Subject: Ceiling robot for welding excavator buckets

We build welding cells for makers of excavator buckets. The bucket turns in a positioner on the floor and leaves no room for a robot beside it. We need a ceiling-mounted six-axis arc welding robot that hangs from our gantry, at 400 a year.

It must carry 8 kg on its tool flange and reach 2.00 m from its first axis to the wrist centre. It should swing at least 160° each way. The three main axes need 150°/s and the wrist axes 300°/s. The wire must stay within 0.5 mm of the seam.

The tightest bucket opening is 300 × 200 mm. The last 500 mm of the arm has to go in there, and no cable may catch on the bucket's edges.

You fit our usual welding gear: a wire feeder of 6.5 kg, a torch cable 17 mm thick and a torch with a collision mount, which takes six M4 screws on a 76 mm circle. The wire feeds evenly only if the torch cable is shorter than 3 m.

The gantry has eight M16 bolt positions, at the corners and mid-sides of a 370 mm square. It can take 500 kg, with everything that hangs on it. Our cabinet supplies the motors at 400 V three-phase and holds the drives.

There is spatter, grinding dust and some splashing. Gears, motors and electronics need protection to IP54.

The works cost should stay below 25,000 euros, with feeder and torch but without the cabinet. We would build it ourselves. We are a machine builder used to castings and general machining. We cannot grind gear teeth, and at this number we will not pay for metal dies for large parts.

Please send us a layout with your reasons.

# The design

**What loads the arm**

A hanging robot swings about a vertical axis, so gravity leaves axis 1 alone and loads axes 2 and 3 most. The worst case is the arm stretched out level. I split the reach into 150 mm from axis 1 to the shoulder, a lower arm of 900 mm, and an upper arm of 938 mm set 150 mm off the elbow. That gives 150 + 900 + √(150² + 938²) = 2,000 mm.

My mass estimates are 35 kg for the lower arm, 45 kg for the elbow with its drives, 16 kg for the upper arm, 10 kg for the wrist and 8 kg for the feeder on its plate. I take the payload's centre 100 mm beyond the flange and 100 mm off axis 6. At the shoulder this makes (35 × 0.45 + 8 × 0.54 + 45 × 0.95 + 16 × 1.5 + 10 × 1.85 + 8 × 2.15) × 9.81, or about 1,200 N m. The elbow sees about 310 N m.

A 10 N m motor through 156:1 gives 1,320 N m after losses. That holds the arm without a balancing spring, but the reserve of 120 N m equals less than 7 kg at the wrist. So every housing from the elbow outward is aluminium A356. Iron of the same walls would weigh over two and a half times as much. The base and frame are ductile iron, since the shoulder does not lift them. The lower arm is iron too, because it hangs on one side and must be stiff. Its 35 kg take 155 of the 1,200 N m.

I could put the elbow's motor and reducer at the shoulder and drive it through a parallel link. That would save at most (4.4 + 6.8) × 0.9 × 9.81 = 99 N m, but it adds a rod, a crank, an elbow bearing and their weight, and limits how far the elbow folds. The motor goes on the elbow.

**Getting into the bucket**

A torch cable strapped to the outside would catch on the bucket. I lead it into the rear of the elbow, through a hollow axis 4 shaft of 54 mm bore, along the open side of the upper arm and out through a hollow tool flange of 48 mm bore.

The wrist hangs on one side of the cable. A fork would carry it on both sides, but a second arm of 60 mm would bring the width from 224 to about 285 mm, in an opening of 300. The one-sided wrist needs a stiff bearing, so axes 5 and 6 each turn in a crossed roller bearing of 80 × 96 × 8.

The feeder rides on the lower arm, which makes the torch cable 2.3 m long. On the turning frame it would sit at least 660 mm further back. The cable would then be 2.98 m long before it had any slack for axis 2.

**Six drives without ground teeth**

| Axis | Ratio | Needed, N m | Rated, N m | Speed, °/s | Motor, rpm |
|---|---|---|---|---|---|
| 1 | 125 | acceleration only | 1,050 | 175 | 3,640 |
| 2 | 156 | 1,200 | 1,320 | 175 | 4,550 |
| 3 | 141 | 310 | 410 | 175 | 4,110 |
| 4 | 75 | under 40 | 80 | 360 | 4,500 |
| 5 | 90 | about 29 | 39 | 360 | 5,400 |
| 6 | 60 | about 8 | 15 | 500 | 5,000 |

Motor 6 also turns when axis 5 moves. That adds 900 rpm, and 5,900 is just inside its 6,000.

Axes 1 to 3 use bought cycloidal reducers, whose own main bearings carry the arm. Axis 4 could have a hollow reducer too, but that would be a fourth precision unit on the bill. The cost aim decides for a standard 15:1 right-angle gearbox and a 20/100 spur pair.

We cannot grind flanks, and carburised teeth distort in hardening. The spur gears of axes 4 and 6 are therefore 42CrMo4, tempered before cutting and finish-hobbed last on their ground seats. Axis 4 puts 80 / 0.075 = 1,070 N on its teeth. I estimate some 640 MPa on the flanks against 760 allowed, which an endurance run must confirm. At the peak of 160 N m it is about 900 MPa, so the life must first be worked out from the real cycle. An eccentric bush sets that mesh on the finished train. On axis 6 the flange housing slides on its dowels to do the same. The swing pinion may be carburised, because the reducer behind it divides its errors by 36.75.

Hypoid and mitre sets are bought hardened and lapped, and picked shims set them.

**Castings, plates and joints**

At 400 a year and without metal dies, the housings are sand castings with 1.5° of general draft and 3 mm of stock on machined faces. Shafts and most rings are turned. Sheet covers, keepers and most plates are cut by laser and need no tooling. The only injection mould is a small one for the acetal liner of the cable tube.

The lower arm hangs on one side of its reducer by twelve M12 on a 134 mm circle. The peak of 3,900 N m asks 3,900 / 0.067 / 12 = 4.9 kN of friction from each. At a friction of 0.15 that takes 32 kN of preload, and an M12 of class 12.9 gives about 59 kN (84 mm² at 700 MPa). The base hangs on three M16. At that peak the arm also pulls with some 3.3 kN of weight and acceleration, 150 mm off axis 1, which makes 3,900 + 3,300 × 0.15 = 4,400 N m on the base. With the arm out to the side, one screw of the rear pair, 450 mm apart, is pulled with 4,400 / 0.45 = 9.8 kN, besides the weight. In an oblique direction it is about a tenth more. An M16 of class 12.9 gives about 110 kN of preload (157 mm² at 700 MPa).

A welded adapter of plate, square column and flange fits the gantry's holes and leaves height for the cable carrier.

**Oil and cables upside down**

Hung up, the axis 1 reducer is the highest part of its oil bath. A gallery leads from its face to a well in the base. The level plug there lies 34 mm above that face, and a breather 56 mm higher.

The motor cables pass axis 1 through a tube of 62 mm bore. Half a turn over 220 mm is about 820° a metre, too much for jacketed cables. Their jackets end at the frame, and loose PTFE cores go on in a greased sleeve, with one free turn on a slide plate. Welding current, gas and wire are too thick for this. They go round the base in an energy chain, whose lower run lies in a rod basket on the frame.

**Assembly and service**

Reducer 1 goes into the frame, and both onto the base. Reducer 2 and the lower arm follow. The elbow with axis 4 and the wrist are built and shimmed on the bench. The harness is drawn in last, with the base's floor, the motor bay and the upper arm's hatch still open. On site come the adapter and the oil of axis 1, then chain, feeder and torch. The axis 1 stop pin lies in an open slot under one M10, so it can be renewed on the hanging robot.

**Check against the brief**

- Payload 8 kg: to be tested. The static torques above hold it, but axis 2 has only 10% in reserve on estimated masses, so its motor's heating in a real cycle decides.
- Reach 2.00 m: met.
- Swing 160° each way: met, with 180°. The basket has a 131 mm slot for the lower arm, and the controller must keep the arm out while the chain lies over it.
- Speeds: met, with 175°/s on the main axes and at least 360°/s on the wrist.
- Opening 300 × 200 mm: met, at about 224 × 147 mm, but only with the wrist straight and the torch neck turned toward the wrist's drum. Turned the other way, the neck makes it wider than 300 mm.
- No cable caught: to be tested. The torch cable lies open beside the upper arm, though within the outline of the flange housing while the wrist is straight. The seam sensor's lead hangs open on the torch and needs a clip, which the model lacks.
- Gantry, torch and supply: met, with eight holes for M16 on the 370 mm square, an adapter ring for the torch's six M4 and six motors for 400 V.
- Wire within 0.5 mm: missed, and not only by the axis 4 mesh as drawn. At the tip, 146 mm off axis 6, the spur pair can lose 0.04 / 40 × 146 = 0.15 mm and the mitres 0.05 mm. With the wrist bent square, the tip is 630 mm off axis 4, whose spur pair can lose another 0.06 / 75 × 630 = 0.50 mm. Before release the eccentric bush must close that mesh to 0.02 mm of play with the housing warm, which leaves 0.17 mm. The axis 4 gearbox is bought with at most 2 arcmin, which adds 0.00058 / 5 × 630 = 0.07 mm. Together with axis 6 that makes 0.44 mm, where a gearbox of 4 arcmin would make it 0.51 mm. The model still lacks the closer mesh. Whether the hobbed pair still turns freely in a cold housing, through the whole travel of axis 4, must first be tested on the bench. Cooling by 30 K takes up those 0.02 mm, since the housing shrinks more than the gears (90 × 0.00001 × 30 × 0.73). For colder starts the roll gear must be split and sprung, which isn't in the model yet. The other axes add to that. Axis 1 alone can lose 0.00029 × 2,000 = 0.58 mm at the 1 arcmin usual for its reducer, so even the closer mesh misses the limit. Before release the seam sensor must be shown to correct this, and a backlash must be set for the hypoid pairs. The whole is still to be tested at the torch.
- Torch cable under 3 m: met, 2.3 m.
- Mass under 500 kg: to be tested. The estimate is 446 kg, and the first robot will be weighed.
- IP54: to be tested. The lower arm is open, but it holds only cables.
- 25,000 euros: not costed. Sand castings, unground gears, laser-cut plates and the standard axis 4 gearbox serve it. The parts list must be priced before release.

Some weak spots remain. The controller alone keeps feeder, torch and upper arm off the base and basket at the ends of axes 2 and 3. That needs safety-rated limits in your cabinet, which I still have to ask you about. Axis 6 has no hard stop. The twisted cores need a life test. The base's stop pad has no riser of its own, so I want the first castings sectioned there. Some laser-cut plates keep square edges, where paint may wear first.

design.py (build123d, millimetres) builds the pieces and their assembly, and ends with product, the parts list, where each made piece names the folder of its shop programs. Its other words: bodies: what moves as one, the first standing still; joins: how the copies of a body hold; joints: a tree, each at 0 in the pose drawn; stops: copies that meet at the end of a range; couples: gears, screws, belts and cables; followers: pushed along until they touch; order: each copy with the way it comes from, and how far; show: about six seconds of the product at work; stands: false if it is held, hung or bolted down; mounted: what a wall, door or bench holds; pushed: stays until it is moved on; yearly: how many are made in a year; spec: the ratings, loads, sizes and flows of such a product; drives: what moves each axis; tools: tool points with their payload; unit: two parts of one bought reducer or screw; harnesses: wires and cables with their ends, holds and runs, cut to length; tolerances: datums, sizes and fits that matter, by piece. Part 1 of 5:

FILE: design.py
"""Six-axis arc welding robot, 8 kg at 2.00 m, with the torch cable inside the upper arm; hung from a gantry adapter."""
import math
from collections import defaultdict, namedtuple
from functools import cache

from build123d import *


# Each link is drawn as if the robot stood upright at zero: x forward, y to its left, z away from the mounting face.
# A face is named by the way it looks ("+Y") and its level on that axis; (u, v) on it are the other two coordinates.
# A third number at a corner is its radius. Turned profiles are (radius, level).
Bolts = namedtuple("Bolts", "size length way level spots grip")  # the heads bear at level and clamp grip mm
Bore = namedtuple("Bore", "way level spots d depth cored fit above", defaults=(0, False, 4))
Flat = namedtuple("Flat", "way level box cutter above turn", defaults=(4, 0))  # turn: degrees about the middle of the box
Holes = namedtuple("Holes", "way level spots d depth kind thread above", defaults=("drill", 0, 0))
Servo = namedtuple("Servo", "side flange stator brake resolver pilot circle screw shaft reach key")
Reducer = namedtuple("Reducer", "face back output_d body_d flange_d flange_from flange_to bore")
Gear = namedtuple("Gear", "module teeth start end")
Ring = namedtuple("Ring", "bore outside width")

PITCH = {3: 0.5, 4: 0.7, 5: 0.8, 6: 1, 8: 1.25, 10: 1.5, 12: 1.75, 16: 2}
TAP_DRILL = {3: 2.5, 4: 3.3, 5: 4.2, 6: 5, 8: 6.8, 10: 8.5, 12: 10.2, 16: 14}
CLEARANCE = {3: 3.4, 4: 4.5, 5: 5.5, 6: 6.6, 8: 9, 10: 11, 12: 13.5, 16: 18.5}
HEAD = {3: 5.5, 4: 7, 5: 8.5, 6: 10, 8: 13, 10: 16, 12: 18, 16: 24}  # ISO 4762
HEXAGON = {3: 2.5, 4: 3, 5: 4, 6: 5, 8: 6, 10: 8, 12: 10, 16: 14}
COUNTERBORE = {3: 6, 4: 8, 5: 10, 6: 11, 8: 15, 10: 18, 12: 20, 16: 36}


def sign(way):
    return -1 if way[0] == "-" else 1


def polar(radius, angle, centre=(0, 0)):
    return centre[0] + radius * math.cos(math.radians(angle)), centre[1] + radius * math.sin(math.radians(angle))


def circle(d, count, first=0, centre=(0, 0)):
    return [polar(d / 2, first + 360 * k / count, centre) for k in range(count)]


def grid(us, vs):
    return [(u, v) for u in us for v in vs]


def rect(u0, v0, u1, v1, r=0):
    return [(u0, v0, r), (u1, v0, r), (u1, v1, r), (u0, v1, r)]


def paired(half):
    """An outline that is symmetric about v = 0, from its half."""
    return [*half, *((u, -v, *r) for u, v, *r in reversed(half) if v)]


def upright(half):
    """An outline that is symmetric about u = 0, from its half."""
    return [*half, *((-u, v, *r) for u, v, *r in reversed(half) if u)]


def clear(bolts, sunk=0, past=1):
    """Clearance holes for a set of screws, with a counterbore or spot face if the heads are sunk."""
    seats = [Holes(bolts.way, bolts.level, bolts.spots, COUNTERBORE[bolts.size], 0, "flat", 0, sunk)] if sunk else []
    return [*seats, Holes(bolts.way, bolts.level, bolts.spots, CLEARANCE[bolts.size], bolts.grip + past)]


def tapped(bolts, through=0):
    """The tapped holes that a set of screws goes into: blind, or through a wall of that thickness."""
    pitch = PITCH[bolts.size]
    thread = (through or bolts.length - bolts.grip) + 2 * pitch
    return Holes(bolts.way, bolts.level - sign(bolts.way) * bolts.grip, bolts.spots, bolts.size, thread + 2 * pitch, "tap", thread)


def dowelled(way, level, spots):
    return Holes(way, level, spots, DOWEL_D, DOWEL_LENGTH / 2 + 1, "ream")


def dowel_slot(way, level, at, turn=0):
    """A short slot along u, or turned from it, that holds a dowel only sideways."""
    depth = DOWEL_LENGTH / 2 + 1
    return Flat(way, level - sign(way) * depth, around(at, DOWEL_D / 2 + 1, (DOWEL_D + PRESS) / 2), 5, depth, turn)


def notch(way, level, at):
    """A zero mark: two of them stand opposite each other across a joint when its axis is at zero."""
    return Bore(way, level, [at], 4.5, 3, above=1)


def shifted(spots, centre):
    return [(u + centre[0], v + centre[1]) for u, v in spots]


def around(centre, half_u, half_v):
    return centre[0] - half_u, centre[1] - half_v, centre[0] + half_u, centre[1] + half_v


def on_axis(bolts):
    """The same screws as a turned piece sees them, whose z is their axis."""
    return bolts._replace(way=bolts.way[0] + "Z")


def motor_bolts(servo, length, way, level, centre):
    return Bolts(servo.screw, length, way, level + sign(way) * servo.flange, circle(servo.circle, 4, 45, centre), servo.flange)


def input_bolt(servo, size, length, seat):
    """The screw that goes through a reducer's input gear into the tapped centre of the motor's shaft."""
    grip = length - 2 * size
    return Bolts(size, length, "-Z", seat - servo.reach - grip, CENTRE, grip)


def centres(wheel, pinion):
    return wheel.module * (wheel.teeth + pinion.teeth) / 2


# ---- Axes
MOUNT_HEIGHT = 1689
SHOULDER = (150, 445)  # axis 2 from axis 1 and from the mounting face
LOWER_ARM, ELBOW_OFFSET, UPPER_ARM, WRIST = 900, 150, 938, 200
POSE = (-90, 27, -9, 0, -70, 0)
LIMITS = ((-180, 180), (-95, 155), (-180, 75), (-175, 175), (-120, 120), (-400, 400))
SPEEDS = (175, 175, 175, 360, 360, 500)
CENTRE = [(0, 0)]
DRAFT, STOCK, LEAD_IN, SLIP, PRESS = 1.5, 3, 0.5, 0.04, 0.02
BACKLASH, MITRE_BACKLASH = 0.04, 0.02  # of a spur pair at its nominal centres, in modules; of the lapped mitre pair as shimmed, in mm
NIP = 0.03  # what a stack of bearing rings and picked shims stands proud of the face that its screws draw on
PILOT_SLIP, DOWEL_D, DOWEL_LENGTH = 0.1, 6, 16
DOWEL_POSITION = 0.02  # of the two round holes that clock the tool flange beside its close pilot
SHRUNK_BORE = {19: 18.99, 24: 23.98}  # keyed hubs on the motors of axes 1 to 3; they go on at 130 C, below their temper, so that no force passes a bearing
END_GAP = 0.2  # the smaller gears are pushed on cold, H7/h5, over tight keys; an end screw clamps each, and the shaft stops this short of its washer
GASKET, GASKET_GAP, RUBBER_OVERSIZE, CLAMP_GAP, SHIM = 1.5, 1.2, 0.15, 0.2, 0.5

# ---- Motors, reducers, gears, bearings and seals
BIG_MOTOR = Servo(130, 14, 205, 270, 305, 110, 145, 8, 24, 58, 8)
ELBOW_MOTOR = Servo(80, 10, 115, 160, 185, 70, 90, 6, 19, 40, 6)
ROLL_MOTOR = Servo(60, 8, 80, 118, 140, 50, 70, 5, 14, 30, 5)
BEND_MOTOR = Servo(40, 5, 86, 114, 128, 30, 46, 3, 8, 18, 3)
TURN_MOTOR = BEND_MOTOR._replace(stator=54, brake=88, resolver=106, reach=25)
REDUCER_1 = Reducer(116, 200, 176, 214, 250, 140, 165, 71)
REDUCER_2 = Reducer(-95, 9, 172, 202, 238, -60, -35, 42)
REDUCER_3 = Reducer(-110, -44, 112, 131, 159, -90, -70, 24)
RATIO_1, RATIO_2, RATIO_3, RATIO_4, PLANETARY_RATIO, HYPOID_RATIO = 36.75, 156, 141, 15, 6, 15
CENTRE_GEAR, SWING_PINION = Gear(2, 102, 204, 222), Gear(2, 30, 202, 224)
ROLL_GEAR, ROLL_PINION = Gear(1.5, 100, 80, 98), Gear(1.5, 20, 79, 99)
RING_GEAR, TURN_PINION = Gear(1, 80, 133, 145), Gear(1, 20, 132, 146)
MITRE_MODULE, MITRE_TEETH, MITRE_TOE, MITRE_BACK = 1.5, 20, 11, 23  # its two faces, from the apex
CENTRE_BEARING, ROLL_BEARING, CROSS_ROLLER = Ring(80, 100, 10), Ring(70, 100, 16), Ring(80, 96, 8)
PINION_BEARING, SHAFT_BEARING, MITRE_BEARING, DRIVE_BEARING = Ring(15, 35, 11), Ring(10, 22, 6), Ring(12, 28, 8), Ring(15, 28, 7)
SHIMS = {"Shim": (70, 80), "Nip shim": (80, 86), "Pinion shim": (28, 35), "Hub shim": (12, 18), "Mitre shim": (10, 16), "Bearing shim": (10, 13.5), "Collar shim": (15, 19),
         "Float shim": (20, 28)}  # bore and outside; each is picked from a set in steps of 0.02
END_WASHER, PINION_WASHER = Ring(4.3, 12, 1), Ring(5.5, 18, 2)  # ISO 7093 M4 and ISO 7094 M5
TUBE_SEAL, ROLL_SEAL, WRIST_SEAL, REAR_SEAL = Ring(70, 85, 8), Ring(75, 85, 7), Ring(85, 95, 6), Ring(55, 65, 6)
O_RING_CORD, O_RING_GROOVE, PILOT_HEIGHT = 2, (1.6, 2.7), 6
MOTOR_AMPS, BRAKE_AMPS = (5.5, 5.5, 3, 1.4, 0.9, 0.6), (0.75, 0.75, 0.4, 0.3, 0.25, 0.25)
RESOLVER_LEADS = ("EXC_{bank}", "GND", "SIN{axis}", "SIN_RET{axis}", "COS{axis}", "COS_RET{axis}", "GND")  # three screened pairs, and the one drain wire to which their screens are soldered
CLAMPS = {"Base clamp": (17, 72), "Frame clamp": (28, 62), "Arm clamp": (21, 22), "Wrist clamp": (14, 18), "Hose clamp": (24, 24)}  # bore, and its height over the foot

# ---- Gantry adapter and cable carrier
ADAPTER_OUTLINE, ADAPTER_THICK = paired([(315, 95, 20), (170, 275, 20), (-400, 275, 20)]), 30
COLUMN_SIDE, COLUMN_WALL, COLUMN_END = 300, 10, -240
CHAIN_RADIUS, CHAIN_WIDTH, CHAIN_HEIGHT, CHAIN_LEVELS = 385, 90, 50, (-74, 226)
CHAIN_BEND_AT, CHAIN_BEND_LINKS, CHAIN_RUN_LINKS, CHAIN_LINKS = -39, 8, 16, 39
CHAIN_PITCH = math.pi * (CHAIN_LEVELS[1] - CHAIN_LEVELS[0]) / 2 / CHAIN_BEND_LINKS
CHAIN_END = CHAIN_BEND_AT + math.degrees(CHAIN_RUN_LINKS * CHAIN_PITCH / CHAIN_RADIUS)
CHAIN_DRIVEN_AT = CHAIN_BEND_AT + math.degrees((CHAIN_LINKS - CHAIN_RUN_LINKS - CHAIN_BEND_LINKS) * CHAIN_PITCH / CHAIN_RADIUS) - POSE[0]  # the moving end, on the frame
TRAY_THICK, TRAY_RADII = 5, (325, 420)
TRAY_LEVEL = CHAIN_LEVELS[0] - CHAIN_HEIGHT / 2 - TRAY_THICK
TRAY_BOLTS = Bolts(8, 90, "-Z", TRAY_LEVEL, circle(480, 4), -ADAPTER_THICK - TRAY_LEVEL)
CHAIN_BOLTS = Bolts(6, 20, "-Z", TRAY_LEVEL, [polar(CHAIN_RADIUS + d, CHAIN_END) for d in (-22, 22)], TRAY_THICK)
DECK, BASKET_THICK, BASKET_ROD, BASKET_BEND = 262, 8, 10, 20
BASKET_RAILS = {"Inner rail": (355, DECK - 5), "Outer rail": (410, DECK - 5), "Side rail": (440, 212)}
# The two rails that carry the chain run up to both sides of the lower arm; the chain does not bend backward, and bridges the two links' length between them
BASKET_SLOTS = {"Inner rail": (-89, -220), "Outer rail": (-89, -220), "Side rail": (-89, -335)}  # the side rail also lets the feeder's hoses pass
BASKET_ARMS, BASKET_TIES = (90, 225, 270), (5, 45, 135, CHAIN_DRIVEN_AT, 303)
BASKET_BOLTS = Bolts(8, 20, "+Z", DECK + BASKET_THICK, grid([122], (-11, 11)), BASKET_THICK)
HOSE_BLOCK_AT, HOSE_BLOCK_TURN = (383, 0), -40
HOSE_BLOCK_BOLTS = Bolts(6, 20, "-Z", -BASKET_THICK, circle(20, 2), BASKET_THICK)

# ---- Base
BASE_RIM, BASE_PARTING, BASE_REAR, BASE_BOX_TOP, SHEET = 10, 7, -384, 185, 2
BASE_DRUM = [(0, 7), (214, 7), (209, 119, 34), (100, 119), (98, 123), (0, 123)]
BASE_ROOM = [(0, -30), (201, -30), (196, 106, 24), (110, 106), (90, 93), (30, 93), (29, 150), (0, 150)]
LID_WINDOW, PANEL_WINDOW = rect(-354, -84, -246, 84, 12), rect(-94, 34, 94, 152, 10)
FRONT_FOOT = paired([(290, 34, 26), (150, 95, 5)])
REAR_FEET = paired([(-110, 150, 5), (-232, 256, 26), (-292, 256, 26), (-310, 110, 5)])
FOOT_BOLTS = Bolts(16, 60, "+Z", 32, [(260, 0), (-260, 225), (-260, -225)], 32)
SLEEVE = Ring(17, 25, 16)  # guide sleeves in the rear feet
OUTPUT_1_BOLTS = Bolts(12, 40, "-Z", 96, circle(140, 10), 20)
TUBE_BOLTS = Bolts(5, 16, "-Z", 91, circle(92, 4, 45), 5)
OUTPUT_DOWELS = [(0, 70)], [(67, 0)], [(42, 0)]  # clock the three reducers' outputs; each stands in a radial slot, so that only the pilot centres
EARTH_BAR, EARTH_BAR_AT, EARTH_WAYS, EARTH_PITCH = (106, 12, 10), (-176, 70), 11, 7  # on a bare pad inside the base
EARTH_BAR_BOLTS = Bolts(6, 20, "-Z", 82, shifted(grid((-46, 46), [0]), EARTH_BAR_AT), EARTH_BAR[2])
PANEL_BACK, BUTTON_HOLE = BASE_REAR - GASKET_GAP, 10
PANEL_BOLTS = Bolts(6, 12, "-X", PANEL_BACK - SHEET, grid((-104, 104), (28, 94, 160)), SHEET + GASKET_GAP)
LID_BOLTS = Bolts(5, 12, "+Z", BASE_BOX_TOP + GASKET_GAP + SHEET, grid((-362, -238), (-98, 98)), SHEET + GASKET_GAP)
FLOOR_BOLTS = Bolts(5, 10, "-Z", BASE_RIM - SHEET, [*(polar(207, a) for a in (-110, -40, 40, 110)), *grid([-350], (-120, 120))], SHEET)
BASE_CLAMP_BOLT = Bolts(5, 20, "+Z", 114, [(-160, 0)], 14)
# In the hanging robot the harness's loose turn lies on a slide plate, and enters the cable tube over the bell mouth of a liner
SLIDE_BOLTS, SLIDE_D, SLIDE_REAR, SUNK_HEAD = Bolts(5, 12, "-Z", 40, circle(350, 3), 4), 390, -118, 11.2  # ISO 10642
LINER_BORE, LINER_PLAY, LINER_DRAFT, BELL_RADIUS, BELL_D = 57, 0.3, 0.01, 30, 130  # its bore at the tube's flange; the draft is a slope
# Hung, the reducer's output face is the top of the axis 1 oil bath. A gallery leads from it to a well in the base, where the oil stands 34 above that face, with room to expand under a breather
OIL_WELL, WELL_WALL, WELL_FACE = (37, -158), 8, -216  # half width and inner side
OIL_WAY, OIL_WAY_D, OIL_WAY_RING = [(0, -74)], 8, 10
GALLERY_PLUG, LEVEL_PLUG, BREATHER = (Bolts(10, 10, "-Y", WELL_FACE, [(0, z)], 0) for z in (106, 82, 26))
# The frame's stop pin pushes a slider to the end of its curved slot, so that axis 1 is stopped just past half a turn each way
STOP_RADIUS, STOP_PIN_SIDE, STOP_PIN_LEVELS, STOP_PIN_SEAT = 170, 28, (151, 220), 185
STOP_PIN_BOLT = Bolts(10, 45, "+X", STOP_RADIUS + STOP_PIN_SIDE / 2, [(0, 205)], STOP_PIN_SIDE)  # the square pin lies in an open slot, and comes out sideways on the mounted robot
STOP_SLOT = (STOP_RADIUS - STOP_PIN_SIDE / 2, (STOP_PIN_SIDE + PILOT_SLIP) / 2, STOP_PIN_LEVELS[1] - STOP_PIN_SEAT)  # inner end, half width and depth
SLIDER_AT, SLIDER_FOOT, SLIDER_TURN, SLIDER_PLAY, SLIDER_LEVELS = (-STOP_RADIUS, 0), 50, 12, 0.1, (121, 133, 167)  # levels of floor, cover and top
SLIDER_BOLTS = Bolts(8, 20, "+Z", SLIDER_LEVELS[1] + 8, shifted(grid((-24, 24), (-71, 71)), SLIDER_AT), 8)
MARK_1_ANGLE, MARK_1_LEVEL = -135, 162
MARK_1_POST = polar(141, MARK_1_ANGLE)
BOARD_SIZE, BOARD_CENTRE, BOARD_THICK, STANDOFF = (90, 140), (-300, 0), 1.6, 10
BOARD_HOLES = grid((-39, 39), (-64, 64))
BRAKE_BOARD_SIZE, BRAKE_BOARD_CENTRE = (140, 44), (0, 122)
BRAKE_BOARD_HOLES, BRAKE_BUTTONS = grid((-64, 0, 64), (-16, 16)), grid((-50, -30, -10, 10, 30, 50), [9])
GUARD_THICK, GUARD_HOLE, GUARD_AT = 8, 15, (0, BRAKE_BOARD_CENTRE[1] - BRAKE_BUTTONS[0][1])
GUARD_BOLTS = Bolts(4, 8, "+X", PANEL_BACK, shifted(grid((-82, 82), [0]), GUARD_AT), SHEET)
PANEL_EARTH_BOLT = GUARD_BOLTS._replace(level=PANEL_BACK + 1, spots=GUARD_BOLTS.spots[:1])  # also clamps the ring of the plate's earth wire on a masked spot
POWER_SOCKET, SIGNAL_SOCKET, BATTERY_AT = (-30, 62), (62, 62), (-290, 62)
POWER_SOCKET_BOLTS = Bolts(4, 8, "+X", PANEL_BACK, grid((POWER_SOCKET[0] - 51.5, POWER_SOCKET[0] + 51.5), (POWER_SOCKET[1] - 16, POWER_SOCKET[1] + 16)), SHEET)  # Han 16 B
SIGNAL_SOCKET_BOLTS = Bolts(3, 6, "+X", PANEL_BACK, circle(28, 4, 45, SIGNAL_SOCKET), SHEET)  # M23 flange socket

# ---- Turning frame
MOTOR_1_ANGLE, MOTOR_1_SEAT, MOTOR_2_SEAT = 160, 272, 40
MOTOR_1 = polar(centres(CENTRE_GEAR, SWING_PINION), MOTOR_1_ANGLE)
TURNTABLE = [(0, 162), (132, 162), (142, 215, 40), (142, 268, 8), (0, 268)]
SHOULDER_RING = [(0, -73), (135, -73, 3), (140, 0, 150), (137, 62, 5), (0, 62)]
PEDESTAL = [(52, 225, 12), (150, 205, 30), (240, 258, 30), (272, 420, 12), (52, 420, 12)]
PEDESTAL_BOSSES = [(68, 308), (100, 292)]
SHOULDER_LUGS = [(-64, 48, PEDESTAL, 5), (-24, 44, rect(105, 550, 195, 603, 10), 5), (-64, 12, [(-34, 386, 14), (44, 374, 8), (40, 450, 8), (-34, 432, 14)], 3)]
MOTOR_EAR = [(-204, 190, 26), (-54, 190, 20), (-54, 304, 18), (-204, 304, 18)]
LIFTING_EYE, LIFTING_EYE_AT = [(-14, 470, 8), (90, 470, 8), (92, 578, 8), (-14, 572, 38)], 36
CASE_1_BOLTS = Bolts(10, 45, "-Z", REDUCER_1.flange_from, circle(232, 14), 25)
CASE_2_BOLTS = Bolts(10, 45, "-Y", REDUCER_2.flange_from, circle(220, 12, 15, SHOULDER), 25)
MOTOR_1_BOLTS = motor_bolts(BIG_MOTOR, 25, "+Z", MOTOR_1_SEAT, MOTOR_1)
MOTOR_2_BOLTS = motor_bolts(BIG_MOTOR, 25, "+Y", MOTOR_2_SEAT, SHOULDER)
INPUT_2_BOLT = input_bolt(BIG_MOTOR, 8, 70, MOTOR_2_SEAT)
CAP_DEPTH, CAP_BOLTS = 50, Bolts(4, 55, "+Z", 47, circle(118, 4, 45), 47)
CENTRE_BEARING_AT, TUBE_SEAL_AT, FRAME_BORE, MARK_2_ANGLE = 232, 244, 74, 82
CENTRE_BEARING_SEAT = CENTRE_BEARING.outside + SLIP / 2  # H7 for a 6816: the pinion's load stands still on the outer ring, which slides in up to its shoulder
CENTRE_BALL = 5.5
BUFFER_D, BUFFER_HEIGHT = 40, 26
BUFFER_BOLTS = Bolts(16, 35, "-Y", -72, [polar(165, a, SHOULDER) for a in (-87, 193)], 10)
CLAMP_ANGLE, ANGLE_WALL = (75, 30, 44), 5
ANGLE_BOLTS = BASKET_BOLTS._replace(length=25, level=BASKET_BOLTS.level + ANGLE_WALL, grip=BASKET_THICK + ANGLE_WALL)
FRAME_CLAMP_BOLT = Bolts(5, 12, "+X", CLAMPS["Frame clamp"][1] + ANGLE_WALL, [(0, DECK + 24)], ANGLE_WALL)
FRAME_PLUGS = Bolts(10, 10, "+Y", MOTOR_2_SEAT, [polar(86, a, SHOULDER) for a in (-90, 0, 90)], 0)  # fill, level, drain
DECK_PLUG = Bolts(10, 10, "+Z", DECK, [(-66, -66)], 0)  # drain
SWING_PLUG = Bolts(10, 10, "+Y", 120, [(MOTOR_1[0], 220)], 0)  # once the robot hangs, oil is pumped in here until it runs from the level plug in the base

# ---- Lower arm
ARM_PARTING, ARM_INNER, ARM_STEP, ARM_OUTER, ARM_RIM = -160, -95, -120, -212, -216
ARM_OUTLINE = upright([(103, -96, 94), (83, 190, 600), (70, 976, 69)])
ARM_ROOM = upright([(80, 20, 10), (75, 190, 600), (63, 885, 10)])
ARM_BULGE = [(ARM_STEP - 6, upright([(81.5, 194, 3), (71.5, 795, 3)])), (ARM_INNER, upright([(62, 204, 8), (54, 768, 8)]))]
ARM_WINDOWS, ARM_WINDOW = (458, 622), (46, 80)
OUTPUT_2_BOLTS = Bolts(12, 40, "-Y", -115, circle(134, 12, 15), 20)
OUTPUT_3_BOLTS = Bolts(10, 35, "-Y", -128, circle(84, 8, 22.5, (0, LOWER_ARM)), 18)
SHOULDER_COVER_BOLTS = Bolts(5, 10, "-Y", ARM_RIM - SHEET, circle(174, 4, 45), SHEET)
ELBOW_COVER_BOLTS = Bolts(5, 10, "-Y", ARM_RIM - SHEET, circle(122, 4, 45, (0, LOWER_ARM)), SHEET)
GROMMET_HOLE, STOP_LUG_END, ELBOW_STOP_RADIUS, PEG_D, PEG_ANGLE = 64, -67, 100, 30, 31
PEGS = [polar(ELBOW_STOP_RADIUS, side * PEG_ANGLE - 90, (0, LOWER_ARM)) for side in (-1, 1)]
ARM_CLAMP_BOLTS = Bolts(5, 20, "-Y", ARM_OUTER, grid([0], ARM_WINDOWS), 14)
ARM_EARTH_BOLT = Bolts(6, 10, "+Y", -197, [(10, ARM_WINDOWS[1] - 27)], 1)  # clamps the ring of the earth wire on a bare spot face
MARK_3_LEVEL, MARK_3_POST = -92, (0, LOWER_ARM - 98)
DAMPER_BOLT = Bolts(6, 12, "+X", 85, [(-172, 268)], 4)
FEEDER_PLATE_BOLTS = Bolts(8, 16, "-Y", ARM_RIM - 5, grid((-35, 35), (420, 660)), 5)
FEEDER_BOLTS = Bolts(6, 20, "+Y", ARM_RIM, [(95, 430), (90, 570), (-95, 430), (-95, 640)], 5)
FEEDER_OUTLINE, FEEDER_SIDES = [(-112, 398, 8), (166, 398, 8), (142, 530, 200), (85, 690, 110), (-125, 690, 12)], (-231, -326)
FEEDER_INLETS, FEEDER_OUTLET = grid((30, 95, 135), [-275]), (-275, 660)

# ---- Elbow
ELBOW_PARTING, GEAR_CASE_REAR, GEAR_FLOOR, ELBOW_FRONT, ELBOW_SIDE = 56, 36, 70, 100, 112
ROLL_AXIS, BUSH_AT, BUSH, THROW, GEARHEAD_FACE, MOTOR_4_X = (0, ELBOW_OFFSET), (72, 96), Ring(30, 40, 16), 0.3, 54, 18
# The mesh of axis 4 is set on the finished gear train: a rod through the bay turns the eccentric bush by its notches, a set screw locks it, and the gearhead's screws are tightened through a capped window
BUSH_TURN = math.degrees(math.atan2(ELBOW_OFFSET - BUSH_AT[1], -BUSH_AT[0])) + 90  # the middle of its throw
BUSH_SCREW = Bolts(6, 16, "+Y", BUSH_AT[0] + (BUSH.outside - SLIP) / 2 + 16, [(64, BUSH_AT[1])], 0)
BAY_REAR, BAY_CAP = -69, (65, 8)
ROLL_PINION_AT = polar(THROW, BUSH_TURN, BUSH_AT)
ROLL_BEARINGS = (GEAR_FLOOR - ROLL_BEARING.width, 128)  # back to back: the keepers stand between the outer rings, and the locknut draws the inner ones together
KEEPER = Ring(92, 118, 4)
KEEPER_BOLTS = [Bolts(4, 16, way, level + sign(way) * KEEPER.width, circle(109, 8, 22.5, ROLL_AXIS), KEEPER.width + CLAMP_GAP) for way, level in (("+X", GEAR_FLOOR), ("-X", ROLL_BEARINGS[1]))]
# A screw head on the roll gear takes the stop ring along until its tab meets the housing, just past the ends of axis 4
STOP_RING, STOP_RING_PLAY, STOP_RING_TURN, STOP_TAB, STOP_TAB_WIDTH = Ring(146, 166, 8), 0.2, 12, (60, 89), 16
DOG_BOLT = Bolts(8, 16, "+X", ROLL_GEAR.end, [(0, -62)], 0)
SEAM_SEAT, SEAM_BORE = 123, 124  # the seam ring bridges and seals the gap between roll housing and upper arm
MOTOR_3_SEAT, MOTOR_4_SEAT, BOX_SEAM, COVER_END = 60, ROLL_PINION_AT[0] + 48, 212, 276
GEAR_CASE = [(-90, -16, 20), (ELBOW_PARTING, -20, 200), (ELBOW_SIDE, -18, 16), (ELBOW_SIDE, 260, 50), (ELBOW_PARTING, 262, 200), (-90, 258, 75)]
MOTOR_BAY = [(-70, -62, 14), (0, -86, 60), (70, -86, 14), (70, 160, 14), (-70, 160, 14)]
CHIN, CHIN_SLOT, CHIN_FRONT, TUBE_END = (-54, 4, 54, 110), (148, 22, 200, 55), 185, 343
CASE_3_BOLTS = Bolts(6, 35, "-Y", REDUCER_3.flange_from, circle(146, 12, 15), 20)
MOTOR_3_BOLTS = motor_bolts(ELBOW_MOTOR, 20, "+Y", MOTOR_3_SEAT, (0, 0))
INPUT_3_BOLT, HUB_ROOM = input_bolt(ELBOW_MOTOR, 6, 45, MOTOR_3_SEAT), 2  # the input gear seats on the shaft's end, so that its hub runs clear of the motor's pilot
MOTOR_4_BOLTS = motor_bolts(ROLL_MOTOR, 16, "+Y", MOTOR_4_SEAT, (MOTOR_4_X, ROLL_PINION_AT[1]))
GEARHEAD_REAR = MOTOR_4_X - 29
GEARHEAD_BOLTS = Bolts(5, 80, "-X", GEARHEAD_REAR, circle(52, 4, 45, BUSH_AT), GEARHEAD_FACE - GEARHEAD_REAR)
PINION_BOLT = Bolts(5, 12, "+Z", ROLL_PINION.end, CENTRE, PINION_WASHER.width + END_GAP)
NOSE_BOLTS = Bolts(10, 30, "+X", 110, [(88, 222), (-58, 226), (90, -3), (-72, 44)], 10)
NOSE_DOWELS = [(98, 196), (-74, 4)]  # the first locates the roll housing; the second stands in a slot that points at the first
NOSE_SLOT_TURN = math.degrees(math.atan2(NOSE_DOWELS[0][1] - NOSE_DOWELS[1][1], NOSE_DOWELS[0][0] - NOSE_DOWELS[1][0]))
BOX_BOLTS = Bolts(5, 20, "+Y", ELBOW_SIDE + 8, [(-40, 146), (20, 146), (-20, -63), (35, -72)], 8)
COVER_BOLTS = Bolts(5, 20, "+Y", BOX_SEAM + 10, [(59, -75), (59, 38), (59, 149), (-59, 149), (-59, 38), (-59, -54)], 10 + GASKET_GAP)
CHIN_BOLTS = Bolts(5, 20, "+X", CHIN_FRONT + 8, grid((-44, 44), (14, 62)), 8)
INSPECTION_BOLTS = Bolts(5, 12, "+X", 93 + GASKET_GAP, grid((-22, 38), (-78, -39)), 3 + GASKET_GAP)
LOOP_CLAMP_BOLTS = CHIN_BOLTS._replace(length=16, spots=[(-215, 74), (-72, 41)])
NOSE_COVER, BEAM_COVER, CLAMP_COVER, CLAMP_WINDOW, LOOP_SLANT = (250, 15, 80), (440, 38, -69), (42, 23), (30, 14), 55  # two covers carry the clamps of the axis 4 loop; half sizes
CLAMP_COVER_BOLTS, WRIST_CLAMP_BOLT = Bolts(4, 10, "-Z", -3, grid((-36, 36), (-16, 16)), 3), Bolts(5, 12, "-Z", -3, CENTRE, 3)
ELBOW_BUFFER_BOLT = BUFFER_BOLTS._replace(level=-98, spots=[polar(ELBOW_STOP_RADIUS, 90 + sum(LIMITS[2]) / 2)])
ELBOW_PLUG = Bolts(10, 10, "+Y", ELBOW_SIDE - 2, [(82, 150)], 0)  # grease of axis 4
AXIS_3_PLUGS = [Bolts(10, 10, way, level, [at], 0) for way, level, at in (("-Z", -92, (0, -20)), ("-X", -87, (-20, -45)), ("+Z", 92, (0, -20)))]  # fill, level and drain, with the upper arm level

# ---- Upper arm: x, y from, y to, half height, corner radius on the hose side and on the outside
BEAM_START = TUBE_END + 2
BEAM_ROWS = [(BEAM_START - STOCK, -68, 72, 68, 62, 34), (412, -68, 85, 68, 62, 31), (479, -67, 98, 68, 62, 28), (546, -56, 111, 68, 60, 26),
             (613, -6, 123, 67, 50, 24), (680, 44, 135, 66, 36, 22), (747, 66, 145, 66, 27, 22), (818, 72, 152, 66, 22, 22)]
BEAM_SLANT, BEAM_WALL, SHAFT_END, BORE_FACE, BEAM_END, HOSE_BORE = 10, 6, 460, 520, 815, 54
SCOOP = [(BORE_FACE + 9, -120), (BORE_FACE + 9, 57, 65), (760, 70), (760, -120)]
SCOOP_POCKET, SCOOP_POCKET_END = paired([(56, 59, 12), (-53, 59, 52)]), 590  # leaves a raised rim round the screws, which runs out along the beam as two ribs
SEAM_LUG, SEAM_GROOVE_FLOOR = (-75, 9), -71.5  # a grooved lug on each side of the seam marks the zero of axis 4: its face and half width
WASHER, SHAFT_DOWEL = Ring(8.4, 16, 1.6), [(-39, 0)]
SHAFT_BOLTS = Bolts(8, 70, "+X", BORE_FACE + WASHER.width, circle(78, 10, 18), BORE_FACE + WASHER.width - SHAFT_END)
WRIST_BOLTS, WRIST_BOLT_SEAT, WRIST_BOLT_LEAN = Bolts(5, 25, "-X", 0, grid((81, 143), [0]), 10.5), (805.5, 48), 25  # each pair leans out of its pockets, so that a straight driver clears the beam
WRIST_BOLT_PAIRS = {side: Pos(WRIST_BOLT_SEAT[0], 0, side * WRIST_BOLT_SEAT[1]) * Rot(0, side * WRIST_BOLT_LEAN, 0) for side in (-1, 1)}
BEAM_POCKETS = {"-Y": 85.5, "+Y": 138.5}  # their floors
WRIST_DOWELS = grid((80, 144), [0])  # the second stands in a slot of the upper arm
BEAM_BOSSES, BEAM_CAP, BEAM_PLUG, RIM_BOSS = [(575, 71), (715, 80)], (772, 110), (560, 93), (506, -42)
HATCH, HATCH_LEVEL, HATCH_HEIGHT = (634, -38, 778, 38), 16, 8  # along the slanted outside
HATCH_BOLTS = Bolts(4, 10, "+Y", HATCH_LEVEL + 3, grid((644, 768), (-28, 28)), 3)
BEAM_EARTH_BOLT = ARM_EARTH_BOLT._replace(level=-29, spots=[(681, 0)])  # under the hatch

# ---- Wrist, about the wrist centre
WRIST_REAR, WRIST_FACE, WRIST_PARTING, DRUM_END = BEAM_END - UPPER_ARM, 70, 112, 163
DRUM = [(0, 67), (60, 67), (61.5, 108), (63.5, 109.5), (64, 112), (63.5, 114.5), (60, 116), (58, DRUM_END, 5), (0, DRUM_END)]
MOTOR_5, MOTOR_6 = (110, 27), (114, -27)  # 27 is the offset of the hypoid sets
WRIST_MOTOR_SEAT, PLANETARY_FLANGE = WRIST_REAR - NIP, 4
MOTOR_5_BOLTS = motor_bolts(BEND_MOTOR, 16, "-X", WRIST_MOTOR_SEAT, MOTOR_5)._replace(grip=BEND_MOTOR.flange + PLANETARY_FLANGE + NIP)
MOTOR_6_BOLTS = motor_bolts(TURN_MOTOR, 12, "-X", WRIST_MOTOR_SEAT, MOTOR_6)._replace(grip=TURN_MOTOR.flange + NIP)
# Each hypoid pinion runs in a pair of angular contact bearings, back to back; a shim at each end of the pair sets its mounting distance
PINION_SEAT, PINION_TAIL, PINION_NUT = -49, -82, Ring(PINION_BEARING.bore, 25, 9)  # KMK 2
PINION_BEARINGS = [PINION_SEAT - SHIM - k * PINION_BEARING.width for k in (1, 2)]
PINION_STACK = PINION_BEARINGS[1] - SHIM
CROSS_BEARINGS, DRIVE_BEARINGS, ROLLERS_AT, ROLLER_SHOULDER = (78, 143), (MITRE_BACK + SHIM, 113), (78, 169), 91
CROWN_SEAT, FLANGE_SEAT = (at + CROSS_ROLLER.width for at in ROLLERS_AT)
CROWN_HUB_ROOM = 28  # a spot face in the drum's cored floor, in which the hub of the axis 6 crown runs
RETAINER = Ring(90, 112, 8)
RETAINER_BOLTS = Bolts(3, 10, "-Z", 3.5, circle(104, 6, 30), 4.5)
STOP_BOLTS = Bolts(6, 16, "-Y", 66, grid([-106], (-16, 16)), 7)
WRIST_PLUG = Bolts(10, 10, "+Z", 49, [(-38, 128)], 0)
WRIST_POCKET_FLOOR, WRIST_POCKETS = 52, [(-92, 60, -72, 104), (-92, 120, -72, 164)]
WRIST_BLANK = Holes("+Z", WRIST_POCKET_FLOOR, [(-82, 92)], 6, 12, "tap", 10)
HUB_FACE, TILT_FACE, TILT_PARTING, TILT_REAR, TILT_FOOT, FLANGE_FACE = 67, 69, 52, -63, 120, 185
TILT_ROWS = [(0, 34, 69, 46, 6, 6), (41, 27, 69, 52, 6, 10), (82, 19, 69, 56, 6, 15), (123, 16, 69, 58, 6, 16)]
TILT_BOLTS = Bolts(6, 45, "-Y", 30, [polar(33, side + a) for side in (90, 270) for a in (-39, -13, 13, 39)], HUB_FACE - 30)
CROWN_BOLTS, TILT_DOWEL = Bolts(4, 12, "+Y", CROWN_SEAT + 6, circle(46, 10), 6 + NIP), [(0, 24)]
DRIVE_AXIS = (centres(RING_GEAR, TURN_PINION), 0)
FOOT_REAR_BOLTS = Bolts(6, 35, "-X", 97, grid([11], (-51, 51)), TILT_FOOT - 97)
FOOT_FRONT_BOLTS = Bolts(6, 30, "+X", 138, [(48, -47), (59, -35), (59, 35), (48, 47)], 138 - TILT_FOOT)
FOOT_DOWELS = grid([56], (-21, 21))  # they stand in slots of the flange housing, which slides on them into mesh before it is screwed tight
FLANGE_D, FLANGE_BORE = 100, 48
FLANGE_BOLTS, FLANGE_DOWEL = Bolts(5, 25, "+X", FLANGE_SEAT + 16, circle(66, 6, 15), 16 + NIP), [polar(33, 50)]
ARREST_BOLTS = Bolts(5, 10, "-X", TILT_FOOT - 3, grid([-12], (-50, 50)), 3)
FLANGE_PLUG = Bolts(10, 10, "-X", TILT_FOOT, [(-42, 0)], 0)

# ---- Torch, along axis 6 from the wrist centre
RING_FACE, MOUNT_END, TORCH_END = 210, 264, 440
CORE_D, CORE_ENDS, SHEATH_END, SPIGOT_D = 20, (TILT_FOOT - 8, 275), 102, 32  # the live core is sheathed in plastic from the cable's jacket to the torch body
RING_BOLTS = Bolts(6, 10, "+X", WRIST + 3.5, circle(82, 6, 30), 3.5)
RING_DOWEL, MOUNT_DOWEL = [(41, 0)], [(-35, 0)]
MOUNT_BOLTS = Bolts(4, 55, "+X", RING_FACE + 48, circle(76, 6, 15), 48)
NECK_STRAIGHT, NECK_RADIUS, NECK_ANGLE, NECK_TAIL, NOZZLE_LENGTH = 25, 110, 52, 45, 75
SENSOR_BOX, SENSOR_SIDES = [(275, 5, 14), (312, -48, 22), (408, -12, 14), (372, 78, 14)], (34, 76)
SENSOR_CLAMP_AT = 325


# ---------------------------------------------------------------- Sketches and features that many pieces share
def spot(axis, level, u=0, v=0):
    return Vector({"X": (level, u, v), "Y": (u, level, v), "Z": (u, v, level)}[axis[-1]])


def face(way, level, u=0, v=0):
    """The plane at that level that looks that way; its x runs along u."""
    return Plane(spot(way, level, u, v), x_dir=spot(way, 0, 1, 0), z_dir=spot(way, sign(way)))


def sketch(corners, plane=Plane.XY):
    area = sum(a[0] * b[1] - a[1] * b[0] for a, b in zip(corners, corners[1:] + corners[:1]))
    with BuildSketch(plane) as drawn:
        Polygon(*(c[:2] for c in corners[::1 if area > 0 else -1]), align=None)
        for u, v, *r in corners:
            if r and r[0]:
                fillet(drawn.vertices().sort_by_distance((u, v, 0))[0], r[0])
    return drawn.sketch


def seen_from(way, corners):
    flip = face(way, 0).y_dir.dot(spot(way, 0, 0, 1))
    return [(u, v * flip, *r) for u, v, *r in corners]


def outline(way, level, corners):
    return sketch(seen_from(way, corners), face(way, level))


def profile(corners):
    """Half a section, to revolve about z."""
    return sketch(corners, Plane.XZ)


def block(axis, start, end, corners, draft=DRAFT, edge=0):
    """An outline extruded from start to end with draft, its far edge rounded."""
    way = ("+" if end > start else "-") + axis
    with BuildPart() as part:
        extrude(sketch(seen_from(way, corners)), abs(end - start), dir=(0, 0, 1), taper=draft)
        if edge:
            fillet(part.edges().group_by(Axis.Z)[-1], edge)
    return face(way, start).location * part.part


def parted(axis, low, parting, high, corners, edge=0, draft=DRAFT):
    """A block with draft both ways from its parting."""
    with BuildPart() as part:
        add([block(axis, parting, end, corners, draft, edge) for end in (low, high)])
    return part.part


def lug(axis, low, parting, high, corners, edge):
    """Like parted, but crowned over the parting, so that it can be blended into a wall."""
    with BuildPart() as part:
        reach = max(parting - low, high - parting)
        loft([outline("+" + axis, parting + side * reach, inset(corners, abs(side) * (reach / 40) ** 2)) for side in (-1, 0, 1)])
        for way, level in (("+", low), ("-", high)):
            split(bisect_by=face(way + axis, level))
        ends = part.faces().filter_by(Axis((0, 0, 0), spot(axis, 1)))
        fillet(ends.edges(), edge)
    return part.part


def spun(axis, corners, centre=(0, 0), seam=0):
    with BuildPart() as part:
        revolve(profile(corners), Axis.Z)
    return face("+" + axis, 0, *centre).location * Rot(0, 0, seam) * part.part


def rod(axis, start, end, d, centre=(0, 0)):
    return Solid.make_cylinder(d / 2, abs(end - start), face("+" + axis, min(start, end), *centre))


def boss(axis, start, end, d, centre=(0, 0), draft=3):
    """A round boss, d across at its end."""
    root = d / 2 + abs(end - start) * math.tan(math.radians(draft))
    return spun(axis, [(0, start), (root, start), (d / 2, end, 1.5), (0, end)], centre)


def band(bore, outside, start, end, edge=0):
    """The profile of a plain ring with chamfered edges."""
    a, b = bore / 2, outside / 2
    if not edge:
        return rect(a, start, b, end)
    return [(a + edge, start), (b - edge, start), (b, start + edge), (b, end - edge), (b - edge, end), (a + edge, end), (a, end - edge), (a, start + edge)]


def stepped(outside, inside=()):
    """The profile of a turned piece from its steps (diameter, from, to); every outer corner gets a lead-in."""
    start, end = outside[0][1], outside[-1][2]
    points = [(d / 2, z) for d, *span in outside for z in span] + [(d / 2, z) for d, *span in inside or [(0, start, end)] for z in span][::-1]
    corners = []
    for before, here, after in zip(points[-1:] + points, points, points[1:] + points[:1]):
        a, b = Vector(before) - Vector(here), Vector(after) - Vector(here)
        edge = LEAD_IN if min(a.length, b.length) > 1.2 else 0.3
        corners += [tuple(Vector(here) + side.normalized() * edge)[:2] for side in (a, b)] if here[0] and a.cross(b).Z < 0 else [here]
    return corners


def inset(corners, by):
    """An anticlockwise outline moved inward."""
    moved = []
    for before, (u, v, *r), after in zip(corners[-1:] + corners, corners, corners[1:] + corners[:1]):
        a, b = (Vector(u, v) - Vector(before[:2])).normalized(), (Vector(after[:2]) - Vector(u, v)).normalized()
        shift = Vector(-a.Y - b.Y, a.X + b.X) * (by / (1 + a.dot(b)))
        moved.append((u + shift.X, v + shift.Y, max(r[0] - by, 4) if r and r[0] else 0))
    return moved


def machine(cuts, turned=Location()):
    """Takes faces, bores and holes off the piece that is being built."""
    tools = defaultdict(list)
    for cut in cuts:
        if isinstance(cut, Flat):
            pocket = block(cut.way[1], cut.level, cut.level + sign(cut.way) * cut.above, rect(*cut.box, cut.cutter / 2), 0)
            tools[cut.way].append(turned * pocket.rotate(Axis(pocket.bounding_box().center(), spot(cut.way, 1)), cut.turn))
            continue
        r = cut.d / 2
        if isinstance(cut, Bore) and cut.fit:
            wall = [(r + LEAD_IN, cut.above), (r + LEAD_IN, 0), (r, -LEAD_IN), (r, -cut.depth)][not cut.above:]
        elif isinstance(cut, Holes) and cut.kind == "tap":
            wall = [(r, cut.above), (r, -cut.thread), (TAP_DRILL[cut.d] / 2, -cut.thread), (TAP_DRILL[cut.d] / 2, -cut.depth)]
        else:
            wall = [(r, cut.above), (r, -cut.depth)]
        drill_point = 0.3 * cut.d if isinstance(cut, Holes) and cut.kind == "pointed" else 0
        tool = spun("Z", [(0, cut.above), *wall, (0, -cut.depth - drill_point)])
        tools[cut.way] += [turned * face(cut.way, cut.level, *at).location * tool for at in cut.spots]
    for side in tools.values():
        add(side, mode=Mode.SUBTRACT)


def seat(way, level, centre, d, depth, cored=0):
    """An H7 bore with a lead-in, in a face that is already machined."""
    return Bore(way, level, [centre], d, depth, cored, True, 0)

def plug_seat(plug, wall, sunk=4):
    return [Holes(plug.way, plug.level, plug.spots, 18, 0, "flat", 0, sunk), tapped(plug, wall)]


def teeth(gear):
    """The outline of a 20 degree involute spur gear, with a tooth on +x."""
    pitch_r = gear.module * gear.teeth / 2
    base_r, root_r, tip_r = pitch_r * math.cos(math.radians(20)), pitch_r - 1.25 * gear.module, pitch_r + gear.module

    def half(r):
        involute = lambda a: math.tan(a) - a
        return math.degrees((math.pi - BACKLASH) * gear.module / (4 * pitch_r) + involute(math.radians(20)) - involute(math.acos(min(base_r / r, 1))))

    low = max(base_r, root_r)
    flank = [low + (tip_r - low) * share for share in (0, 0.4, 1)]
    edges = []
    for k in range(gear.teeth):
        mid, step = 360 * k / gear.teeth, 360 / gear.teeth
        for side in (-1, 1):
            edges.append(Edge.make_three_point_arc(*(polar(r, mid + side * half(r)) for r in flank)))
            if low > root_r:
                edges.append(Edge.make_line(polar(root_r, mid + side * half(low)), polar(low, mid + side * half(low))))
        edges.append(Edge.make_three_point_arc(*(polar(tip_r, mid + side * half(tip_r)) for side in (-1, 0, 1))))
        edges.append(Edge.make_line(polar(root_r, mid + half(low)), polar(root_r, mid + step - half(low))))
    return Pos(0, 0, gear.start) * Face(Wire(edges))


def cut_teeth(gear):
    with BuildPart() as gaps:
        add(rod("Z", gear.start, gear.end, tip(gear) + 4))
        extrude(teeth(gear), gear.end - gear.start, dir=(0, 0, 1), mode=Mode.SUBTRACT)
    add(gaps.part, mode=Mode.SUBTRACT)


def tip(gear):
    return gear.module * (gear.teeth + 2)


def key_top(shaft, width):
    """How far a DIN 6885 key stands from the axis."""
    return shaft / 2 + {2: 0.8, 3: 1.2, 4: 1.5, 5: 2, 6: 2.5, 8: 3, 12: 3}[width]


def cut_keyway(shaft, width, start, end):
    extrude(outline("+Z", start, rect(0, -width / 2, key_top(shaft, width) + 0.2, width / 2)), end - start, mode=Mode.SUBTRACT)


def blend(part, radius):
    """Rounds the corner that the last feature made with the rest."""
    fillet(part.edges(Select.NEW), radius)


# ---------------------------------------------------------------- Castings: the skin as cast, its cored rooms, then what is machined
@cache
def base_skin():
    with BuildPart() as part:
        add(spun("Z", BASE_DRUM, seam=180))
        add(block("Z", BASE_PARTING, 116, rect(-260, -122, -100, 122, 10), edge=10))
        blend(part, 8)
        add(block("Z", BASE_PARTING, BASE_BOX_TOP + STOCK, rect(-389.8, -128, -218, 128, 16), edge=6))
        blend(part, 8)
        for foot in (FRONT_FOOT, REAR_FEET):
            add(block("Z", BASE_PARTING, FOOT_BOLTS.level + STOCK, foot, 3, edge=3))
            blend(part, 4)
        add([boss("Z", BASE_PARTING, -STOCK, 52, at) for at in FOOT_BOLTS.spots])
        add(block("Z", 108, SLIDER_LEVELS[1] + STOCK, rect(*around(SLIDER_AT, 39, 84), 10), edge=2))
        add(boss("Z", 112, MARK_1_LEVEL, 18, MARK_1_POST))
        blend(part, 3)
        add(block("Z", BASE_PARTING, 118, rect(-17, WELL_FACE - 5, 17, -170, 4), edge=2))  # pad of the well's plugs
    return part.part


@cache
def base_room():
    with BuildPart() as part:
        add(spun("Z", BASE_ROOM, seam=180))
        add(block("Z", -30, 103, rect(-260, -108, -110, 108, 10), edge=5))
        add(block("Z", -30, 172, rect(-372, -114, -232, 114, 14), edge=6))
        add(block("Z", 160, 215, LID_WINDOW))
        add(block("X", -350, -425, PANEL_WINDOW, 0))
        for angle in (-120, -60, 0, 60, 120):  # ribs under the reducer seat
            add(Rot(0, 0, angle) * block("Z", 110, 66, rect(112, -6, 206, 6, 3), 2), mode=Mode.SUBTRACT)
        add([boss("Z", 110, SLIDE_BOLTS.level + SLIDE_BOLTS.grip - STOCK, 16, at, DRAFT) for at in SLIDE_BOLTS.spots], mode=Mode.SUBTRACT)
        half, side = OIL_WELL
        add(block("Z", 110, BASE_PARTING, upright([(half + WELL_WALL, side + WELL_WALL, 16), (half + WELL_WALL, -210), (half, -210), (half, side, 8)]), 0), mode=Mode.SUBTRACT)
        add(block("Z", 110, 94, rect(-12, side + 2, 12, -80)), mode=Mode.SUBTRACT)  # rib that holds the gallery
        add(boss("Z", 112, BASE_CLAMP_BOLT.level - BASE_CLAMP_BOLT.grip, 28, BASE_CLAMP_BOLT.spots[0]), mode=Mode.SUBTRACT)
        add(block("Z", 112, EARTH_BAR_BOLTS.level + EARTH_BAR_BOLTS.grip - STOCK, rect(*around(EARTH_BAR_AT, 54, 8), 4)), mode=Mode.SUBTRACT)
    return part.part


BASE_CUTS = [
    Bore("-Z", 0, FOOT_BOLTS.spots, 64, 0), Bore("-Z", BASE_RIM, CENTRE, 440, 0, 380), Flat("-Z", BASE_RIM, (-405, -140, -140, 140), 20),
    Bore("-Z", OUTPUT_1_BOLTS.level, CENTRE, 170, 0, 50), seat("-Z", OUTPUT_1_BOLTS.level, (0, 0), TUBE_SEAL.bore, 29, 56),
    Flat("-Z", EARTH_BAR_BOLTS.level + EARTH_BAR_BOLTS.grip, around(EARTH_BAR_AT, 61, 12), 20), tapped(EARTH_BAR_BOLTS),
    *clear(OUTPUT_1_BOLTS, past=8), tapped(TUBE_BOLTS), tapped(FLOOR_BOLTS), *(seat("-Z", 0, at, SLEEVE.outside, 9) for at in FOOT_BOLTS.spots[1:]),
    Bore("+Z", REDUCER_1.face + 4, CENTRE, 206, 0, 60), seat("+Z", REDUCER_1.face + 4, (0, 0), REDUCER_1.output_d, 4, 60),
    Flat("+Z", BASE_BOX_TOP, (-410, -145, -200, 145), 20, 7), tapped(LID_BOLTS, 13), Bore("+Z", FOOT_BOLTS.level, FOOT_BOLTS.spots, COUNTERBORE[FOOT_BOLTS.size], 0), *clear(FOOT_BOLTS),
    *(Flat(way, 97 - sign(way), (BASE_REAR - 24, -156, BASE_REAR, 156), 20, 93) for way in ("-Z", "+Z")), tapped(PANEL_BOLTS),
    Flat("+Z", SLIDER_LEVELS[1], around(SLIDER_AT, 43, 90), 20), Flat("+Z", SLIDER_LEVELS[0], around((2 - STOP_RADIUS, 0), 28, 61), 20, 12), tapped(SLIDER_BOLTS),
    *clear(BASE_CLAMP_BOLT, 8), dowel_slot("+Z", REDUCER_1.face, *OUTPUT_DOWELS[0], 90), notch("+Z", MARK_1_LEVEL, MARK_1_POST),
    Bore("-Z", SLIDE_BOLTS.level + SLIDE_BOLTS.grip, SLIDE_BOLTS.spots, 26, 0), tapped(SLIDE_BOLTS), Flat("-Z", BASE_RIM, (-58, -205, 58, -140), 20),
    Bore("+Z", REDUCER_1.face, OIL_WAY, OIL_WAY_RING + 2 * O_RING_CORD + 0.2, O_RING_GROOVE[0], above=0), Holes("+Z", REDUCER_1.face, OIL_WAY, OIL_WAY_D, REDUCER_1.face - GALLERY_PLUG.spots[0][1], "pointed"),
    *(Flat(way, 62 - sign(way), (-30, WELL_FACE - 20, 30, WELL_FACE), 20, 59) for way in ("-Z", "+Z")), *(tapped(plug, 22) for plug in (LEVEL_PLUG, BREATHER)),
    tapped(GALLERY_PLUG)._replace(depth=OIL_WELL[1] - WELL_FACE),
    Holes("-Y", OIL_WELL[1], GALLERY_PLUG.spots, TAP_DRILL[GALLERY_PLUG.size], OIL_WAY[0][1] + 6 - OIL_WELL[1], "pointed")]  # the gallery: the plug's hole guides a long drill across the well
BASE_FIXING = [Holes("+Z", FOOT_BOLTS.level + STOCK, [*grid([-220], (-180, 180)), *grid([232], (-42, 42))], 6.6, 29)]  # hold it on the machine


def make_base():
    with BuildPart() as part:
        add(base_skin())
        add(base_room(), mode=Mode.SUBTRACT)
        machine(BASE_FIXING + BASE_CUTS)
    return part.part


def buffer_seats(bolts):
    return [Bore("-Y", bolts.level + bolts.grip, bolts.spots, BUFFER_D + 3, 0), tapped(bolts)]


def shoulder():
    with BuildPart() as part:
        add(spun("Y", SHOULDER_RING, SHOULDER))
        for low, high, corners, edge in SHOULDER_LUGS:
            add(lug("Y", low, 0, high, corners, edge))
            blend(part, 8)
        add(parted("Y", LIFTING_EYE_AT - 7, LIFTING_EYE_AT, LIFTING_EYE_AT + 7, LIFTING_EYE, edge=4))
        blend(part, 8)
        add(block("Y", LIFTING_EYE_AT + 16, LIFTING_EYE_AT - 16, [(2, 496, 4), (54, 560, 8), (2, 557, 22)]), mode=Mode.SUBTRACT)
        add(spun("Y", [(0, MOTOR_2_SEAT + STOCK), (121, MOTOR_2_SEAT + STOCK, 6), (124, 62, 4), (131, 62), (131, 70), (0, 70)], SHOULDER), mode=Mode.SUBTRACT)
    return part.part


@cache
def frame_skin():
    with BuildPart() as part:
        add(spun("Z", TURNTABLE))
        extrude(outline("+X", -150, upright([(0, DECK + 5), (150, DECK + 2), (150, 280)])), 300, mode=Mode.SUBTRACT)
        add(lug("Y", -38, 0, 122, MOTOR_EAR, 8))
        blend(part, 5)
        extrude(outline("+X", -220, [(-60, 276), (0, 277), (135, 274.5), (135, 310), (-60, 310)]), 175, mode=Mode.SUBTRACT)
        add(shoulder())
        blend(part, 8)
        add(parted("Y", -40, 0, 40, rect(118, STOP_PIN_SEAT - STOCK, STOP_RADIUS + 26, 240, 8), edge=4))  # lug of the stop pin
        add([boss("Y", 44, 58, 14, at) for at in PEDESTAL_BOSSES])
    return part.part


@cache
def frame_room():
    with BuildPart() as part:
        add(spun("Z", [(0, 110), (103, 110), (103, 241, 8), (62, 241, 3), (60, CENTRE_BEARING_AT - STOCK, 2), (0, CENTRE_BEARING_AT - STOCK)]))
        add(spun("Z", [(0, 204), (66, 204, 8), (66, 254, 8), (0, 254)], MOTOR_1))  # oil room round the pinion
        add(spun("Y", [(0, -110), (116, -110), (118, -38), (97, -38), (96, 17, 4), (51, 17), (49, 90), (0, 90)], SHOULDER))
        add(block("Y", -100, 42, [(68, 268, 6), (106, 268, 6), (120, 236, 6), (140, 236, 6), (140, 302, 6), (68, 326, 6)], 1))  # the pedestal is cored out
        add(block("Y", -100, 42, [(181, 242, 6), (226, 268, 10), (240, 332, 6), (181, 302, 6)], 1))
    return part.part


FRAME_CUTS = [
    Bore("-Z", REDUCER_1.flange_to, CENTRE, 280, 0, 200, above=6), seat("-Z", REDUCER_1.flange_to, (0, 0), REDUCER_1.body_d, 62, 204),
    Bore("-Z", CENTRE_BEARING_AT, CENTRE, 126, 0), seat("-Z", CENTRE_BEARING_AT, (0, 0), CENTRE_BEARING_SEAT, CENTRE_BEARING.width), Bore("-Z", TUBE_SEAL_AT, CENTRE, 93, 0, above=2),
    Bore("-Z", TUBE_SEAL_AT, CENTRE, FRAME_BORE, 28, above=0), seat("-Z", TUBE_SEAL_AT, (0, 0), TUBE_SEAL.outside, TUBE_SEAL.width, FRAME_BORE), tapped(CASE_1_BOLTS),
    Flat("-Z", STOP_PIN_SEAT, (STOP_RADIUS - 26, -52, STOP_RADIUS + 38, 52), 20),
    Flat("-Z", STOP_PIN_LEVELS[1], (STOP_SLOT[0], -STOP_SLOT[1], STOP_RADIUS + 36, STOP_SLOT[1]), 12, STOP_SLOT[2] + 1),
    Bore("-Z", STOP_PIN_SEAT, paired([(STOP_SLOT[0] + 2.5, STOP_SLOT[1] - 2.5)]), 10, STOP_SLOT[2], above=1),  # reliefs for the pin's corners
    notch("-Z", REDUCER_1.flange_to, polar(132, MARK_1_ANGLE)),
    Bore("-Y", -70, [SHOULDER], 244, 35, 190), seat("-Y", REDUCER_2.flange_to, SHOULDER, REDUCER_2.body_d, 46, 190), tapped(CASE_2_BOLTS),
    *buffer_seats(BUFFER_BOLTS), notch("-Y", SHOULDER_RING[0][1], polar(132, MARK_2_ANGLE, SHOULDER)),
    Bore("+Y", MOTOR_2_SEAT, [SHOULDER], 200, 0, 96), seat("+Y", MOTOR_2_SEAT, SHOULDER, BIG_MOTOR.pilot, 19, 96), tapped(MOTOR_2_BOLTS), tapped(FRAME_PLUGS, 23), *plug_seat(SWING_PLUG, 11),
    Flat("+Z", MOTOR_1_SEAT, (-215, -62, -50, 134), 20, 6), seat("+Z", MOTOR_1_SEAT, MOTOR_1, BIG_MOTOR.pilot, 8), Bore("+Z", MOTOR_1_SEAT - 8, [MOTOR_1], 70, 65, above=0),
    tapped(MOTOR_1_BOLTS), Flat("+Z", DECK, (-130, -150, -52, -54), 20, 6), Flat("+Z", DECK, (-80, -150, 30, -92), 20, 6),
    Flat("+Z", DECK, (-30, 100, 30, 155), 20, 8), tapped(DECK_PLUG, 22),
    tapped(BASKET_BOLTS._replace(spots=[polar(math.hypot(u, v), arm + math.degrees(math.atan2(v, u))) for arm in BASKET_ARMS for u, v in BASKET_BOLTS.spots]))]
STOP_PIN_THREAD = [tapped(STOP_PIN_BOLT)]
FRAME_FIXING = [Holes("+Z", DECK + 4, [CASE_1_BOLTS.spots[k] for k in (2, -2)], TAP_DRILL[CASE_1_BOLTS.size], 108)]  # two screw holes go through and hold it on the machine


def make_frame():
    with BuildPart() as part:
        add(frame_skin())
        add(frame_room(), mode=Mode.SUBTRACT)
        machine(FRAME_CUTS + FRAME_FIXING + STOP_PIN_THREAD)
    return part.part


@cache
def lower_arm_skin():
    with BuildPart() as part:
        add(block("Y", ARM_PARTING, ARM_OUTER, ARM_OUTLINE, edge=18))
        add(block("Y", ARM_PARTING, ARM_STEP, ARM_OUTLINE, edge=3))
        loft([outline("+Y", *row) for row in ARM_BULGE], ruled=True)
        blend(part, 6)
        add(spun("Y", [(0, ARM_RIM - STOCK), (92.5, ARM_RIM - STOCK), (94, ARM_PARTING), (91, REDUCER_2.face + 7), (0, REDUCER_2.face + 7)]))
        blend(part, 6)
        add(spun("Y", [(0, ARM_RIM - STOCK), (67, ARM_RIM - STOCK), (68.5, ARM_PARTING), (64, REDUCER_3.face + 7), (0, REDUCER_3.face + 7)], (0, LOWER_ARM)))
        blend(part, 6)
        add(block("Y", ARM_STEP - 2, STOP_LUG_END + 2, rect(-2, 137, 42, 188, 7), 3, edge=4))  # the lug that meets the shoulder's buffers
        blend(part, 3)
        add(lug("Y", -202, ARM_PARTING, -142, rect(66, 238, 85, 298, 6), 2))  # pad of the damper
        blend(part, 6)
        add([block("Y", ARM_PARTING, -110, rect(76, 98, 95, 128, 4), edge=3), boss("Y", ARM_STEP - 4, -104, 14, (-14, 142))])  # lug and boss beside the shoulder
        add([boss("Y", ARM_OUTER + 4, ARM_RIM - STOCK, 24, at) for at in FEEDER_PLATE_BOLTS.spots])
        blend(part, 6)
        add([boss("Y", ARM_STEP - 4, ARM_INNER, PEG_D, at) for at in PEGS])  # pegs that meet the elbow's buffer
        add(boss("Y", ARM_STEP - 4, MARK_3_LEVEL, 14, MARK_3_POST))
    return part.part
